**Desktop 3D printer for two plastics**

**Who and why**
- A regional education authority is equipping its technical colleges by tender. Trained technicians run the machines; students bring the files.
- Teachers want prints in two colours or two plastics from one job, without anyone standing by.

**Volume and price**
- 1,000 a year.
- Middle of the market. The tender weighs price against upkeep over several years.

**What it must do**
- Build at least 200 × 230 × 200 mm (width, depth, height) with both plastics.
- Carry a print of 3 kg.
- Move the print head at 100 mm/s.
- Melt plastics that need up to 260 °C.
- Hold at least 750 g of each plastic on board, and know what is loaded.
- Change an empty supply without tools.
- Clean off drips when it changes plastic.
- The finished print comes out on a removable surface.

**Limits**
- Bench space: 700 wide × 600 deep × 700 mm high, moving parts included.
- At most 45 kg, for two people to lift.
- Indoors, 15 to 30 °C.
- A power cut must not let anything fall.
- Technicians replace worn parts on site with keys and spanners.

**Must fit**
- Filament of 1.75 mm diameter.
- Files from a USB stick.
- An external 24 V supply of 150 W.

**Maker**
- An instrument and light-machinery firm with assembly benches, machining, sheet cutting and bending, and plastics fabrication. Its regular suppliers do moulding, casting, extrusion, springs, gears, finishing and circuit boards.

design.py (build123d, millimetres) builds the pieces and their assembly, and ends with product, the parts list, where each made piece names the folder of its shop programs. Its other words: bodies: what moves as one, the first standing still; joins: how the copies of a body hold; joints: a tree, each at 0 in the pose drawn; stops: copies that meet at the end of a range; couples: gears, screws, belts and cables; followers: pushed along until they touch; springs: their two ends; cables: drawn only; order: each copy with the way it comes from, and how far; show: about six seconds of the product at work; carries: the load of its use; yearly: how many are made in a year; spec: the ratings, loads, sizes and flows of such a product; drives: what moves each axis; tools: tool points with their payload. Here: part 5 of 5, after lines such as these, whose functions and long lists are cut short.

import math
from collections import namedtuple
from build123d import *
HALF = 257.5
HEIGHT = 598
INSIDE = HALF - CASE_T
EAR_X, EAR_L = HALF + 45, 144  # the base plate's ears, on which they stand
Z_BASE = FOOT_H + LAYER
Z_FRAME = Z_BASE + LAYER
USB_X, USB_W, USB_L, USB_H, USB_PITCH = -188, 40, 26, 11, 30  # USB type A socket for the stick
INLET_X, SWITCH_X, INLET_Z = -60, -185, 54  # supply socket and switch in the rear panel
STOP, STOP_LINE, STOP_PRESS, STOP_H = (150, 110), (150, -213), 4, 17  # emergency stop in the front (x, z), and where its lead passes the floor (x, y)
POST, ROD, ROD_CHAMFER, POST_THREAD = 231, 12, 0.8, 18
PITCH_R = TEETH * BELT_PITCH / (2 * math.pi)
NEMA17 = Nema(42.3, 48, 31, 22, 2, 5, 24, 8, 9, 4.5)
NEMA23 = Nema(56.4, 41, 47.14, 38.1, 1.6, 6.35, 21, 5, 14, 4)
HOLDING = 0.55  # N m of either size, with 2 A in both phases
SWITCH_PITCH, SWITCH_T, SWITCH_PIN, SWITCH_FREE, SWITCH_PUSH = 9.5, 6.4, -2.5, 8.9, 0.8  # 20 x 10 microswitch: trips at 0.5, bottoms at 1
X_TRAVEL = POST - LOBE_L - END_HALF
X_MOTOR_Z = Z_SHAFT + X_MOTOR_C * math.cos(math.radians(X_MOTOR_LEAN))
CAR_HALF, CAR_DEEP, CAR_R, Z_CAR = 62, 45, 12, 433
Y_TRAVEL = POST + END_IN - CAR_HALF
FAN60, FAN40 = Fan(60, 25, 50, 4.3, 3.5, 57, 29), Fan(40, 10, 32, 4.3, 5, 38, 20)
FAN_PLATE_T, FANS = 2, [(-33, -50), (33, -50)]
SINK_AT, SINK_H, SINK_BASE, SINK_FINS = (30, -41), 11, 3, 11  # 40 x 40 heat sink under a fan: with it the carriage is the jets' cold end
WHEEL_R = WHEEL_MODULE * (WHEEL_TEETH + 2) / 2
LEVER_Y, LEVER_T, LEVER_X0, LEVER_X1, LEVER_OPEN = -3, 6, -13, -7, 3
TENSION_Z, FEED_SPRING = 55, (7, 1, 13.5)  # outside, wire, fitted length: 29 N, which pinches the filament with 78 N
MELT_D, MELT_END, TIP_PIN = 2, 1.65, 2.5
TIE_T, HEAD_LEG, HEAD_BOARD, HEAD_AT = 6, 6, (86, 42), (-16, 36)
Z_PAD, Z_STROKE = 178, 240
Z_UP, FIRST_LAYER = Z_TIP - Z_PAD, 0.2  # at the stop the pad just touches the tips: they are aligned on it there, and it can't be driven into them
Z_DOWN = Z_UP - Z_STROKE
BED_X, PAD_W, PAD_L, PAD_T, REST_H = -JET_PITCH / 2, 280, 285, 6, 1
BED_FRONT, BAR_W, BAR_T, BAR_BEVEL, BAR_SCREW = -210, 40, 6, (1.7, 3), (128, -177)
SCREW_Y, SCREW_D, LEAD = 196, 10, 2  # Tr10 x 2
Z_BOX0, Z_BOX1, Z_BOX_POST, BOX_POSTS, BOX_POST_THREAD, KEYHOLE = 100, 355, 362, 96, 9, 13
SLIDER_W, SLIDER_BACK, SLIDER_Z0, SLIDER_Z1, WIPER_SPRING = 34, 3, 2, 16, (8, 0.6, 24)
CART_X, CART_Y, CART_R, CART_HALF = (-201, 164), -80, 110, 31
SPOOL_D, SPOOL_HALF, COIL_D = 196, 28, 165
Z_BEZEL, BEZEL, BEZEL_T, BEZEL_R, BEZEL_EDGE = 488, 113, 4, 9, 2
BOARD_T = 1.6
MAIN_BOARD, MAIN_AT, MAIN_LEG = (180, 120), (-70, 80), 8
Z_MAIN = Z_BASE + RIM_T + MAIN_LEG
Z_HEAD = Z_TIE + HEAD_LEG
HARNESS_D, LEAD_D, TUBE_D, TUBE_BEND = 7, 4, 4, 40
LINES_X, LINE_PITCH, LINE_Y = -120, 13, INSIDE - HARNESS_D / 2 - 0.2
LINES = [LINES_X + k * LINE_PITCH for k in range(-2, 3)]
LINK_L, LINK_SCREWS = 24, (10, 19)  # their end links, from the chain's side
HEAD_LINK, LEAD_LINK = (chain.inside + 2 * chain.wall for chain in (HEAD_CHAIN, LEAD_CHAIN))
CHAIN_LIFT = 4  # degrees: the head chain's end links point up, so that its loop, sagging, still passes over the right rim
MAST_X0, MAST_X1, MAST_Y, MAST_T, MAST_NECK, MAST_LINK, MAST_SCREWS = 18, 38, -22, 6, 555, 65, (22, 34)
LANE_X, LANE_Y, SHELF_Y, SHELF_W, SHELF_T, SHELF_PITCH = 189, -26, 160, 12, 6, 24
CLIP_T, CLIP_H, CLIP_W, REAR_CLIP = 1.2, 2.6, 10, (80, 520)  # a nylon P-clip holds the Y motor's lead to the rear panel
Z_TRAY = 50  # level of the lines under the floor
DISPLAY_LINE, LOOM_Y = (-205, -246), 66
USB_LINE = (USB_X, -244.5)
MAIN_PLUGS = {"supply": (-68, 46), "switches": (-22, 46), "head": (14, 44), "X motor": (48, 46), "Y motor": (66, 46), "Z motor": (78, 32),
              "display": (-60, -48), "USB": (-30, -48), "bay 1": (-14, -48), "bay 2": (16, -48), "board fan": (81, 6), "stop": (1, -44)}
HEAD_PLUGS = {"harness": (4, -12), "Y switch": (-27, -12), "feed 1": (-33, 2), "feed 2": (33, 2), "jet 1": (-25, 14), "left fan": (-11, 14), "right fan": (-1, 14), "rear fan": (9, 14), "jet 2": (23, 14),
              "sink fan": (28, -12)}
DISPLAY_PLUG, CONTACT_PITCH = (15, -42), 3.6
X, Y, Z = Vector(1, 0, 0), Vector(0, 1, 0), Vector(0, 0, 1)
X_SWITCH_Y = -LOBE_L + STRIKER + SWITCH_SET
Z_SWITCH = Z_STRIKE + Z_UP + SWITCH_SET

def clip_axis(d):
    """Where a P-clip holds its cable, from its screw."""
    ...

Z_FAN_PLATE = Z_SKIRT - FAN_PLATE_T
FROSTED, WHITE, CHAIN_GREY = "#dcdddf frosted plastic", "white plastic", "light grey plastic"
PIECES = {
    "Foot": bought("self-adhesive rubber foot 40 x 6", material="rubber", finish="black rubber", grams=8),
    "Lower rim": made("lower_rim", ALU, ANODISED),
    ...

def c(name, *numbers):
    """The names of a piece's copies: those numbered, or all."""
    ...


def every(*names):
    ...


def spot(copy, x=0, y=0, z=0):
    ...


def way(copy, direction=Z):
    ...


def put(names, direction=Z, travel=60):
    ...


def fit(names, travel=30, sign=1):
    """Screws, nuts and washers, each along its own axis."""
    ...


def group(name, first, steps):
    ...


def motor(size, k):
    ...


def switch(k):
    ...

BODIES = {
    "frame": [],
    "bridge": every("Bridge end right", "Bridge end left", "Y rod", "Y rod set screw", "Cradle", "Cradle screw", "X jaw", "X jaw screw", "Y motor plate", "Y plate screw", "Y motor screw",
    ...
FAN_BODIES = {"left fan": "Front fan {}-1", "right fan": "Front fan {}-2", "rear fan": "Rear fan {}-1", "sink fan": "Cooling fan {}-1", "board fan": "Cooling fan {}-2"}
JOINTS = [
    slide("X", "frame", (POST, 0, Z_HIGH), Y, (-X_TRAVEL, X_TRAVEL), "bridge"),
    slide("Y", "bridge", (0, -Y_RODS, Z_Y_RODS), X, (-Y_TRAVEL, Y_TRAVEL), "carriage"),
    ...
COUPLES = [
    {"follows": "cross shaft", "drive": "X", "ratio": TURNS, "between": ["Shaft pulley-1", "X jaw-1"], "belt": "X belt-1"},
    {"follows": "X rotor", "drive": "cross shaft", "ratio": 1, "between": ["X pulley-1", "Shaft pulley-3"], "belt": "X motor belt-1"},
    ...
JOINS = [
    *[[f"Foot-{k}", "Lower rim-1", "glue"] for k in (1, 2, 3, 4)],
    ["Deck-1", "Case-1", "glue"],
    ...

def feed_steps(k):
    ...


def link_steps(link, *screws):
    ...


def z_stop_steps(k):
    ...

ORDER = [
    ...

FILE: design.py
    *group("pad", "Pad-1", put("Pad foot-1", -Z, 10) + put("Keeper-1", -Z, 10)), *put("@pad", Z, 40), *put("Stabiliser bar-1", Z, 20), *fit(c("Bar screw")), *fit(c("Bar nut"), 10),
    *group("fans", "Fan plate-1", put(["Front fan frame-1", "Front fan rotor-1"], -Z, 10) + put(["Front fan frame-2", "Front fan rotor-2"], -Z, 10)
           + put(["Rear fan frame-1", "Rear fan rotor-1"], way("Rear fan frame-1", -Z), 10) + fit(c("Fan screw"), 12)),
    *group("carriage", "Carriage-1", fit(c("Ball bush", 5, 6, 7, 8), 35, -1) + fit(c("Bush set screw", 1, 2, 3, 4), 8) + put("Skirt-1", -Z, 35) + put("@fans", -Z, 20) + fit(c("Skirt screw"), 15) + switch(2) + put("Y belt post-1", Z, 10)
           + fit(c("Y post screw"), 12) + feed_steps(1) + feed_steps(2) + put("Heat sink-1", Z, 20) + put(["Cooling fan frame-1", "Cooling fan rotor-1"], Z, 10) + fit(c("Sink screw"))
           + put("Tie plate-1", Z, 30) + fit(c("Tie screw")) + fit(c("Head standoff")) + put("Head board-1") + fit(c("Board screw", 3, 4, 5, 6))
           + put("Mast-1", -Y, 10) + fit(c("Mast screw"), 15) + link_steps("Head chain link-2", 3, 4)),
    *group("right end", "Bridge end right-1", fit(c("Ball bush", 1, 2), 35, -1) + fit(c("Long set screw", 1, 2)) + put("Cradle-1", -Z, 35) + fit(c("Cradle screw", 1, 2))),
    *group("left end", "Bridge end left-1", fit(c("Ball bush", 3, 4), 35, -1) + fit(c("Long set screw", 3, 4)) + put("Cradle-2", -Z, 35) + fit(c("Cradle screw", 3, 4))
           + put(["Idler wheel-3", "Idler hub-3"]) + fit(c("Idler screw", 3)) + fit(c("Striker"), 15)),
    *group("Y drive", "Y motor plate-1", put(motor("Small", 1), Z, 30) + fit(c("Y motor screw")) + put("Y pulley-1", -Z, 25) + fit(c("Pulley set screw", 5), 10) + link_steps("Lead chain link-2", 7, 8)),
    *group("bridge", "@carriage", put(c("Y rod"), X, 300) + put("@right end", X, 30) + put("@left end", -X, 30) + fit(c("Y rod set screw"), 20)),
    *group("upper front", "Frame rod-6", put("Upper corner right-2", -X, 30) + put("Upper corner left-2", X, 30) + fit(c("Rod set screw", 11, 15), 8) + fit(c("Idler eccentric"), 20, -1) + fit(c("Eccentric set screw"))
           + fit(c("Idler shim"), 10) + put(["Idler wheel-1", "Idler hub-1"], -X, 20) + put(["Idler wheel-2", "Idler hub-2"], X, 20) + fit(c("Idler screw", 1, 2))),
    *group("shaft", "Cross shaft-1", put("Shaft pulley-3", X, 60) + put("Shaft pulley-1", X, 30) + put("Shaft pulley-2", -X, 30) + fit(c("Pulley set screw", 1, 2, 3), 10) + fit(c("Shaft shim"), 10)
           + put(["Shaft bearing inner-1", "Shaft bearing outer-1"], X, 10) + put(["Shaft bearing inner-2", "Shaft bearing outer-2"], -X, 10)),
    *group("X motor", motor("Large", 1), put("X pulley-1", -X, 25) + fit(c("Pulley set screw", 4), 10)),
    *group("rear left", "Upper corner left-1", put("Z switch bracket-1", -Z, 10) + fit(c("Z bracket screw"), 10) + switch(3) + switch(1) + z_stop_steps(2)
           + put("Frame rod-5", X, 30) + fit(c("Rod set screw", 13), 8)),
    *group("upper rear", "Upper corner right-1", z_stop_steps(1) + put("X motor bracket-1", Z, 10) + fit(c("X bracket screw"), 15) + put("@shaft", -X, 30) + put("@X motor", X, 30)
           + [{"put": ["X motor belt-1"], "in_place": "wound"}]  # the endless belt goes over the shaft's left end, which is still free
           + fit(c("X motor screw"), 50) + fit(c("X motor nut"), 10) + put("@rear left", -X, 30) + fit(c("Rod set screw", 9), 8)),
    *group("gantry", "@bridge", put(c("Frame rod", 7, 8), Y, 300) + put("@upper rear", Y, 30) + put("@upper front", -Y, 30) + fit(c("Rod set screw", 10, 12, 14, 16), 8)
           + [{"put": [copy], "in_place": "wound"} for copy in c("X belt")] + put("X jaw-1", X, 40) + put("X jaw-2", -X, 40) + fit(c("X jaw screw"), 20)
           + put("@Y drive", Z, 40) + fit(c("Y plate screw")) + [{"put": ["Y belt-1"], "in_place": "wound"}] + put("Y jaw-1", Z, 30) + fit(c("Y jaw screw"), 12)),
    *put("@gantry", Z, 70), *fit(c("Post set screw", 5, 6, 7, 8), 15),
    *group("rear", "Rear panel-1", put(every("Comb", "Box post"), -Y, 10) + fit(every("Comb screw", "Box post screw"), 15) + put("Supply socket-1", Y, 30) + put(["Power switch-1", "Power button-1"], Y, 30)
           + fit(c("Panel nut"), 25) + fit(c("Lead clip"), 10) + fit(c("Clip washer"), 10) + fit(c("Clip nut"), 10)
           + put("Chain shelf-1", -Y, 10) + fit(c("Shelf screw"), 15) + link_steps("Lead chain link-1", 5, 6)),
    *put("@rear", Y, 110), *fit(c("Panel sleeve", 9, 10, 11, 12), 10), *fit(c("Panel screw", 9, 10, 11, 12)),
    *group("box", "Box front-1", put("Wiper spring-1", -Y, 12) + put("Wiper slider-1", Y, 12) + put("Wiper blade-1", -Y, 10) + fit(c("Wiper screw"), 15) + put("Box bottom-1", Y, 10) + put(c("Box side"), Y, 10)
           + put("Box back-1", Y, 10)),
    {"put": ["@box"], "path": [[0, 0, KEYHOLE], [0, -7, 0], [0, 0, 500]]},
    *group("display", "Display board-1", put(["Screen-1", "Lamp-1"], -Y, 10) + put(["Tact case-1", "Tact plunger-1"], -Y, 10) + put("Button-1", -Y, 10)),
    *group("case", "Case-1", put("Deck-1", Z, 20) + fit(c("Disc", 1, 2, 3, 4)) + put("Top rim-1") + fit(c("Disc", 5, 6, 7, 8)) + put("Top rim-2") + fit(c("Cap")) + fit(c("Cap washer")) + fit(c("Cap screw"))
           + put("Tube guide-1") + fit(c("Guide screw")) + link_steps("Head chain link-1", 1, 2) + put("Bezel-1", -Y, 20) + put("@display", Y, 20) + fit(c("Board screw", 7, 8, 9, 10))),
    *put("@case", Z, 580), *fit(c("Panel sleeve", *range(1, 9)), 10), *fit(c("Panel screw", *range(1, 9))),
    *put(["Stop switch-1", "Stop button-1"], -Y, 40),  # after the case, since it wouldn't pass the upper front rod
    {"put": ["Stop nut-1"], "path": [[0, 30, 0], [0, 0, 80], [0, -120, 0]]},  # in by the window, then down behind the switch
    *put(c("Filament"), Z, 140),
    *group("sample", "Sample stand-1", put("Sample ball-1", Z, 20)), *put("@sample", -Y, 360),
]


def laid(body, bend, *corners):
    """A cable's points and directions along straight runs that meet in bends of this radius."""
    corners = [Vector(*p) for p in corners]
    runs = [(b - a).normalized() for a, b in zip(corners, corners[1:])]
    marks = [(corners[0], runs[0])]
    for corner, before, after in zip(corners[1:], runs, runs[1:]):
        reach = bend * math.tan(math.radians(before.get_angle(after)) / 2)
        marks += [(corner - before * reach, before), (corner + after * reach, after)]
    return [[body, [round(v, 2) for v in p], [round(v, 4) for v in d]] for p, d in [*marks, (corners[-1], runs[-1])]]


def cable(d, finish, *runs):
    return {"d": d, "finish": finish, "through": [mark for run in runs for mark in run]}


def main_plug(name, rise=Z_TRAY):
    x, y = MAIN_AT[0] + MAIN_PLUGS[name][0], MAIN_AT[1] + MAIN_PLUGS[name][1]
    return (x, y, Z_MAIN + BOARD_T), (x, y, rise)


def head_plug(name, rise=Z_HEAD + 17):
    x, y = HEAD_AT[0] + HEAD_PLUGS[name][0], HEAD_AT[1] + HEAD_PLUGS[name][1]
    return (x, y, rise), (x, y, Z_HEAD + BOARD_T)


def socket(copy, nema, out):
    """A point in front of a motor's socket, and the socket."""
    return [spot(copy, 0, -nema.side / 2 - 2 - d, 4.5 - nema.length) for d in (out, 0)]


def riser(line, beside, *top):
    """From under the floor up the rear panel, through the combs."""
    x = LINES[line] + beside
    return (x, LINE_Y - 60, Z_TRAY), (x, LINE_Y, Z_TRAY), *[(x, LINE_Y, z) for z in top]


def in_link(link, outer, loop, across=0, out=0):
    """On a line through an energy chain: the back of an end link, its mouth, and where the loop begins as drawn, level with the mouth."""
    back, mouth, start = (Vector(spot(link, x, across, outer / 2 + out)) for x in (LINK_L, 0, -loop))
    return [back, mouth, Vector(start.X, start.Y, mouth.Z)]


def head_line(d, finish, bend, outward, up, rise, *drop):
    """Up the rear panel, over the rim, through the head's chain and down to the carriage."""
    fixed, moving = (in_link(f"Head chain link-{k}", HEAD_LINK, loop, -up, side * outward) for k, loop, side in zip((1, 2), HEAD_LOOP, (-1, 1)))
    slope = Vector(1, 0, math.tan(math.radians(CHAIN_LIFT)))
    turn, over = fixed[0] - slope * bend / 2, moving[0] - slope * (moving[0].X - drop[0][0])
    return cable(d, finish, laid("frame", bend, *rise, (*rise[-1][:2], turn.Z), turn, *fixed[1:]), laid("carriage", bend, *moving[:0:-1], over, *drop))


def energy_chain(name, outer, body, loops):
    fixed, moving = (in_link(f"{name} chain link-{k}", outer, loop) for k, loop in enumerate(loops, 1))
    return cable(outer, CHAIN_GREY, laid("frame", 0, *fixed[1:]), laid(body, 0, *moving[:0:-1]))


def pair(d, finishes, *corners, body="carriage"):
    """Two cores side by side."""
    return [cable(d, finish, laid(body, 4 * d, *[Vector(*p) + X * side * d / 2 for p in corners])) for side, finish in zip((-1, 1), finishes)]


def to_head(name, *points):
    """From under the carriage up its back to the head board."""
    x, _, z = points[-1]
    return *points, (x, LOOM_Y, z), (x, LOOM_Y, Z_HEAD + 17), *head_plug(name)


def feed_tube(k, *under):
    side, outlet, fitting = (-1) ** k, spot(f"Tube collet-{k}"), spot(f"Tube fitting-{k}", z=15.5)
    rise = outlet, (*outlet[:2], Z_FRAME), *under, (LINES[1] + side * TUBE_D / 2, LINE_Y, Z_TRAY - 2)
    return head_line(TUBE_D, WHITE, TUBE_BEND, -5.5, -side * 2.2, rise, (*fitting[:2], fitting[2] + 10), fitting)


def harness(line, side):
    shift, plug_top = X * side * (HARNESS_D / 2 + 0.2), head_plug("harness", Z_HEAD + 32)
    rise = *[Vector(p) + shift for p in main_plug("head", Z_TRAY + 2)], *riser(line, 0)
    top, plug = (Vector(p) + shift for p in plug_top)
    return head_line(HARNESS_D, "grey plastic", 3 * HARNESS_D, 3.5, -side * 3.6, [tuple(p) for p in rise], (top.X, MAST_Y + 2, top.Z + 17), top, plug)

# Electrics. 24 V, 6.3 A from the external adapter, which limits its own current: supply socket, power switch (it cuts drives and heaters), 7.5 A fuse on the main board.
#   emergency stop: each of its two break contacts holds a relay on the main board (10 A at 30 V DC). Both relays lie in the 24 V line behind the fuse, and either cuts all that follows.
#     When it is released, the controller starts afresh and waits
#   24 V rail, 6 A at most: five DRV8825 drivers (2 A at the peak of each phase; each has a heat sink in the board fan's stream, and its FAULT line goes to the controller),
#     two heaters (1.7 A and a 2.5 A fuse each), five fans (0.3 A in all, 0.5 A fuse)
#   5 V rail, 1 A, step-down converter on the main board: USB stick, 3.3 V regulator
#   3.3 V rail, 0.3 A: controller, screen, lamp, pull-ups, cartridge chips
#   X, Y and Z motors: drivers A1, A2 and A3, a 4-core cable each. Board fan: its own plug; like the sink fan it runs whenever the machine is on
#   feed motors: drivers A4 and A5, each with its own enable line, by the feed cable (8 x 0.34 mm2)
#   heaters: switches Q1 and Q2; part fans: switch Q3; thermistors: two analogue inputs; Y switch: an input; sink fan: all by the jet cable (4 x 0.34 and 8 x 0.14 mm2)
#     Both cables end in one 20-way plug at the head board, from which each part has its lead. The leads round the jets are PTFE-insulated
#     Q4 is a second switch in the heaters' plus line, on only while the controller holds it on. The controller drops it when a thermistor reads open, short or too hot,
#     when a jet warms with its heater off (a shorted switch or core), or when it fails to warm with it on (a thermistor that has come out)
#   X and Z switches: two inputs, by the switch cables. Cartridge chips: two one-wire inputs, by the bay leads
#   screen, button and lamp: SPI and two pins, by the 12-core display cable. USB socket: the controller's host port, by its own lead
Z_FAN_LEADS, RED_BLACK = Z_FAN_PLATE - 2, ("red plastic", "black plastic")
HEAD_LOOP, LEAD_LOOP = (160, 65), (264, 1)  # straight run from the fixed and from the moving end
Y_LEAD = [in_link(f"Lead chain link-{k}", LEAD_LINK, loop) for k, loop in enumerate(LEAD_LOOP, 1)]
Z_Y_LEAD, Y_SOCKET = REAR_CLIP[1] - clip_axis(LEAD_D).X, socket("Small motor caps-1", NEMA17, 17)
# Everything that moves runs in an energy chain, tied at both end links, and has no other slack. The head's chain (520 long) lies on its side, and its end links point up against its sag;
# it swings up to 80 past the right rim. The Y motor's (430 long) stands 15 above the Y belt. Between their end links the chains are drawn round
CABLES = [
    cable(2.5, "red plastic", laid("frame", 8, spot("Supply socket-1", z=-21), (INLET_X, 222, INLET_Z), (INLET_X - 20, 218, 60), (SWITCH_X + 22, 218, 60), (SWITCH_X + 2, 222, INLET_Z), spot("Power switch-1", z=-21))),
    cable(2.5, "red plastic", laid("frame", 8, *main_plug("supply", INLET_Z), (SWITCH_X - 2, 205, INLET_Z), (SWITCH_X - 2, HALF - 21, INLET_Z))),
    cable(2.5, "black plastic", laid("frame", 8, *main_plug("supply", 60), (INLET_X + 2, 205, 60), (INLET_X + 2, 222, INLET_Z), (INLET_X + 2, HALF - 21, INLET_Z))),
    cable(4, "grey plastic", laid("frame", 13, *main_plug("Z motor"), *socket("Large motor caps-2", NEMA23, 22))),
    cable(LEAD_D, "grey plastic", laid("frame", 13, *main_plug("X motor"), *riser(4, LEAD_D / 2, 505), (LANE_X - 10, LINE_Y, 505), (LANE_X - 10, socket("Large motor caps-1", NEMA23, 14)[0][1], X_MOTOR_Z),
                                       *socket("Large motor caps-1", NEMA23, 14))),
    cable(LEAD_D, "grey plastic", laid("frame", 12, *main_plug("Y motor"), *riser(4, -LEAD_D / 2, Z_Y_LEAD), (REAR_CLIP[0] + 30, INSIDE - clip_axis(LEAD_D).Z, Z_Y_LEAD), Y_LEAD[0][0] + Y * 21, Y_LEAD[0][2]),
          laid("bridge", 12, Y_LEAD[1][2], Y_LEAD[1][0] + Y * 12, *Y_SOCKET)),
    energy_chain("Lead", LEAD_LINK, "bridge", LEAD_LOOP),
    cable(3, "grey plastic", laid("frame", 9, *main_plug("switches"), *riser(0, -1.6, Z_SWITCH), (10 - POST, LINE_Y, Z_SWITCH), (10 - POST, POST - 5, Z_SWITCH), spot("Switch case-3", 9.9, 0, SWITCH_T / 2))),
    cable(3, "grey plastic", laid("frame", 10, *main_plug("switches"), *riser(0, 1.6, 490), (-POST, LINE_Y, 490), (-POST, POST + X_SWITCH_Y + 1, 490), spot("Switch case-1", 0, -1, SWITCH_T))),
    harness(2, -1), harness(3, 1),
    feed_tube(1, (-180, 85, Z_FRAME)),
    feed_tube(2, (55, 153, Z_FRAME + 1), (LINES[1] + TUBE_D / 2, 153, Z_FRAME + 11)),
    energy_chain("Head", HEAD_LINK, "carriage", HEAD_LOOP),
    *pair(1.2, RED_BLACK, *main_plug("board fan"), (main_plug("board fan")[0][0], 64, Z_TRAY), (spot("Cooling fan frame-2", z=5)[0], 64, Z_TRAY), spot("Cooling fan frame-2", -FAN40.side / 2, 7, 5), body="frame"),
    *[cable(3, "grey plastic", laid("frame", 10, *main_plug(f"bay {k}"), (x, CART_Y, Z_TRAY), spot(f"Bay contacts-{k}", z=-4))) for k, x in enumerate(CART_X, 1)],
    cable(4, "black plastic", laid("frame", 13, *main_plug("USB"), (USB_X + 10, -170, Z_TRAY), (*USB_LINE, Z_TRAY), (*USB_LINE, Z_BASE))),
    cable(3, "grey plastic", laid("frame", 10, *main_plug("stop"), (*STOP_LINE, Z_TRAY), (*STOP_LINE, STOP[1]), spot("Stop switch-1", z=-32))),
    cable(4, "white plastic", laid("frame", 13, *main_plug("display"), (-185, -120, Z_TRAY), (*DISPLAY_LINE, Z_TRAY), (*DISPLAY_LINE, 470), (-70, DISPLAY_LINE[1], 470),
                                   (-DISPLAY_PLUG[0], -235, Z_BEZEL + DISPLAY_PLUG[1]), spot("Display board-1", *DISPLAY_PLUG, BOARD_T))),
    *[cable(3, "black plastic", laid("carriage", 9.5, *socket(f"Small motor caps-{k + 1}", NEMA17, 12)[::-1], (socket(f"Small motor caps-{k + 1}", NEMA17, 12)[0][0], 54.5, Z_HEAD + 17), *head_plug(f"feed {k}")))
      for k in (1, 2)],
    *[core for k in (1, 2) for core in pair(1.6, 2 * ["red plastic"], *to_head(f"jet {k}", spot(f"Heater-{k}"))) + pair(1, 2 * [WHITE], *to_head(f"jet {k}", spot(f"Thermistor-{k}")))],
    *pair(1.2, RED_BLACK, *to_head("left fan", (-25, FANS[0][1] + FAN60.side / 2, Z_FAN_LEADS))),
    *pair(1.2, RED_BLACK, *to_head("right fan", (7, FANS[1][1] + FAN60.side / 2, Z_FAN_LEADS), (4, -15, Z_FAN_LEADS), (-19, -14, Z_FAN_LEADS))),
    *pair(1.2, RED_BLACK, *to_head("rear fan", spot("Rear fan frame-1", -15, FAN40.side / 2, 5))),
    *pair(1.2, RED_BLACK, spot("Cooling fan frame-1", 4, FAN40.side / 2, 5), (34, 24, Z_CAR + SINK_H + 5), (34, 24, Z_HEAD + 17), *head_plug("sink fan")),
    *pair(1.2, 2 * ["black plastic"], spot("Switch case-2", 0, -1, SWITCH_T), (-53, -33, 450), (-68, -20, 452), (-68, 24, 470), (-68, 24, Z_HEAD + 17), *head_plug("Y switch")),
]
TORQUES = {"rated": HOLDING / 2, "peak": HOLDING / math.sqrt(2)}  # in microsteps only one phase at a time has the full current
SCREW_EFFICIENCY = 0.3


def geared(factor, digits=None):
    return {word: round(torque * factor, digits) for word, torque in TORQUES.items()}


def feeding(k, turn):
    """A feed pushes filament down; roller and spool turn with it."""
    return {f"feed {k}": turn, f"roller {k}": round(turn * WHEEL_R / 5), f"spool {k}": round(-2 * turn * WHEEL_R / COIL_D)}


def pass_of(x, y, turn):
    return {"move": {"X": x, "Y": y, **feeding(1, turn), **dict.fromkeys(FAN_BODIES, 4 * turn)}, "seconds": 0.8, "steady": True}


product = {
    "name": "Dual extruder 3D printer",
    "yearly": 1000,
    "pieces": PIECES,
    "bodies": BODIES,
    "joins": JOINS,
    "joints": JOINTS,
    "couples": COUPLES,
    "stops": [
        {"joint": "X", "at": X_TRAVEL, "between": ["Bridge end left-1", "Upper corner left-1"]},
        {"joint": "X", "at": -X_TRAVEL, "between": ["Bridge end left-1", "Upper corner right-2"]},
        {"joint": "Y", "at": Y_TRAVEL, "between": ["Carriage-1", "Bridge end right-1"]},
        {"joint": "Y", "at": -Y_TRAVEL, "between": ["Carriage-1", "Bridge end left-1"]},
        {"joint": "Z", "at": Z_UP, "between": ["Z housing left-1", "Z stop screw-2"]},
        {"joint": "Z", "at": Z_DOWN, "between": ["Z housing left-1", "Lower corner-2"]},
        *[{"joint": f"lever {k}", "at": LEVER_OPEN, "between": [f"Feed lever-{k}", f"Feed body-{k}"]} for k in (1, 2)],
    ],
    "followers": [{"joint": f"{axis} switch", "between": [f"Switch plunger-{k}", striker], "toward": -1}
                  for k, (axis, striker) in enumerate(zip("XYZ", every("Striker", "Z striker")), 1)],
    "springs": [
        *[{"copy": f"Feed spring-{k}", "from": [f"lever {k}", spot(f"Feed spring-{k}")], "to": ["carriage", spot(f"Feed spring-{k}", z=FEED_SPRING[2])]} for k in (1, 2)],
        {"copy": "Wiper spring-1", "from": ["frame", spot("Wiper spring-1")], "to": ["wiper", spot("Wiper spring-1", z=WIPER_SPRING[2])]},
    ],
    "drives": [
        {"joint": "X", "by": ["Large motor stator-1", "Large motor shaft-1"], **geared(1000 / PITCH_R), "speed": 100},
        {"joint": "Y", "by": ["Small motor stator-1", "Small motor shaft-1"], **geared(1000 / PITCH_R), "speed": 100},
        {"joint": "Z", "by": ["Large motor stator-2", "Large motor shaft-2"], **geared(2000 * math.pi * SCREW_EFFICIENCY / LEAD), "speed": 10},
        *[{"joint": f"feed {k}", "by": [f"Small motor stator-{k + 1}", f"Small motor shaft-{k + 1}"], **geared(1, 3), "speed": 360} for k in (1, 2)],
        *[{"joint": name, "by": [fan.format("frame"), fan.format("rotor")], "rated": 0.001, "peak": 0.002, "speed": 25000} for name, fan in FAN_BODIES.items()],
    ],
    "tools": [{"on": "Pad-1", "at": [BED_X, BED_FRONT + BAR_W + PAD_L / 2, Z_PAD], "payload_kg": 3},
              *[{"on": f"Jet tip-{k}", "at": spot(f"Jet tip-{k}"), "payload_kg": 0} for k in (1, 2)]],
    "carries": [{"on": ["Pad-1"], "newtons": 30}],
    "cables": CABLES,
    "order": ORDER,
    "show": [
        {"move": {"sample": 360}, "seconds": 0.7},
        {"move": {"X": -100, "Y": -70, "Z": Z_UP - FIRST_LAYER}, "seconds": 1.3},
        pass_of(-100, 110, 180), pass_of(95, 110, 360), pass_of(95, -70, 540), pass_of(-100, -70, 720),
        {"move": {"X": 0, "Y": 0, "Z": Z_UP - 40, **feeding(2, 360)}, "seconds": 0.7},
        {"move": {"Z": 0}, "seconds": 0.9},
    ],
    "spec": {
        "size": [2 * EAR_X, 2 * HALF + STOP_H, HEIGHT], "grams": 37700, "volts": 24, "watts": 150,
        "hot": {**dict.fromkeys(c("Heater"), 260), **dict.fromkeys(c("Heater sock"), 230)},
        "loads": [{"on": f"Jet tip-{k}", "newtons": 50, "way": [0, 0, -1], "at": spot(f"Jet tip-{k}", z=MELT_END)} for k in (1, 2)],
    },
}
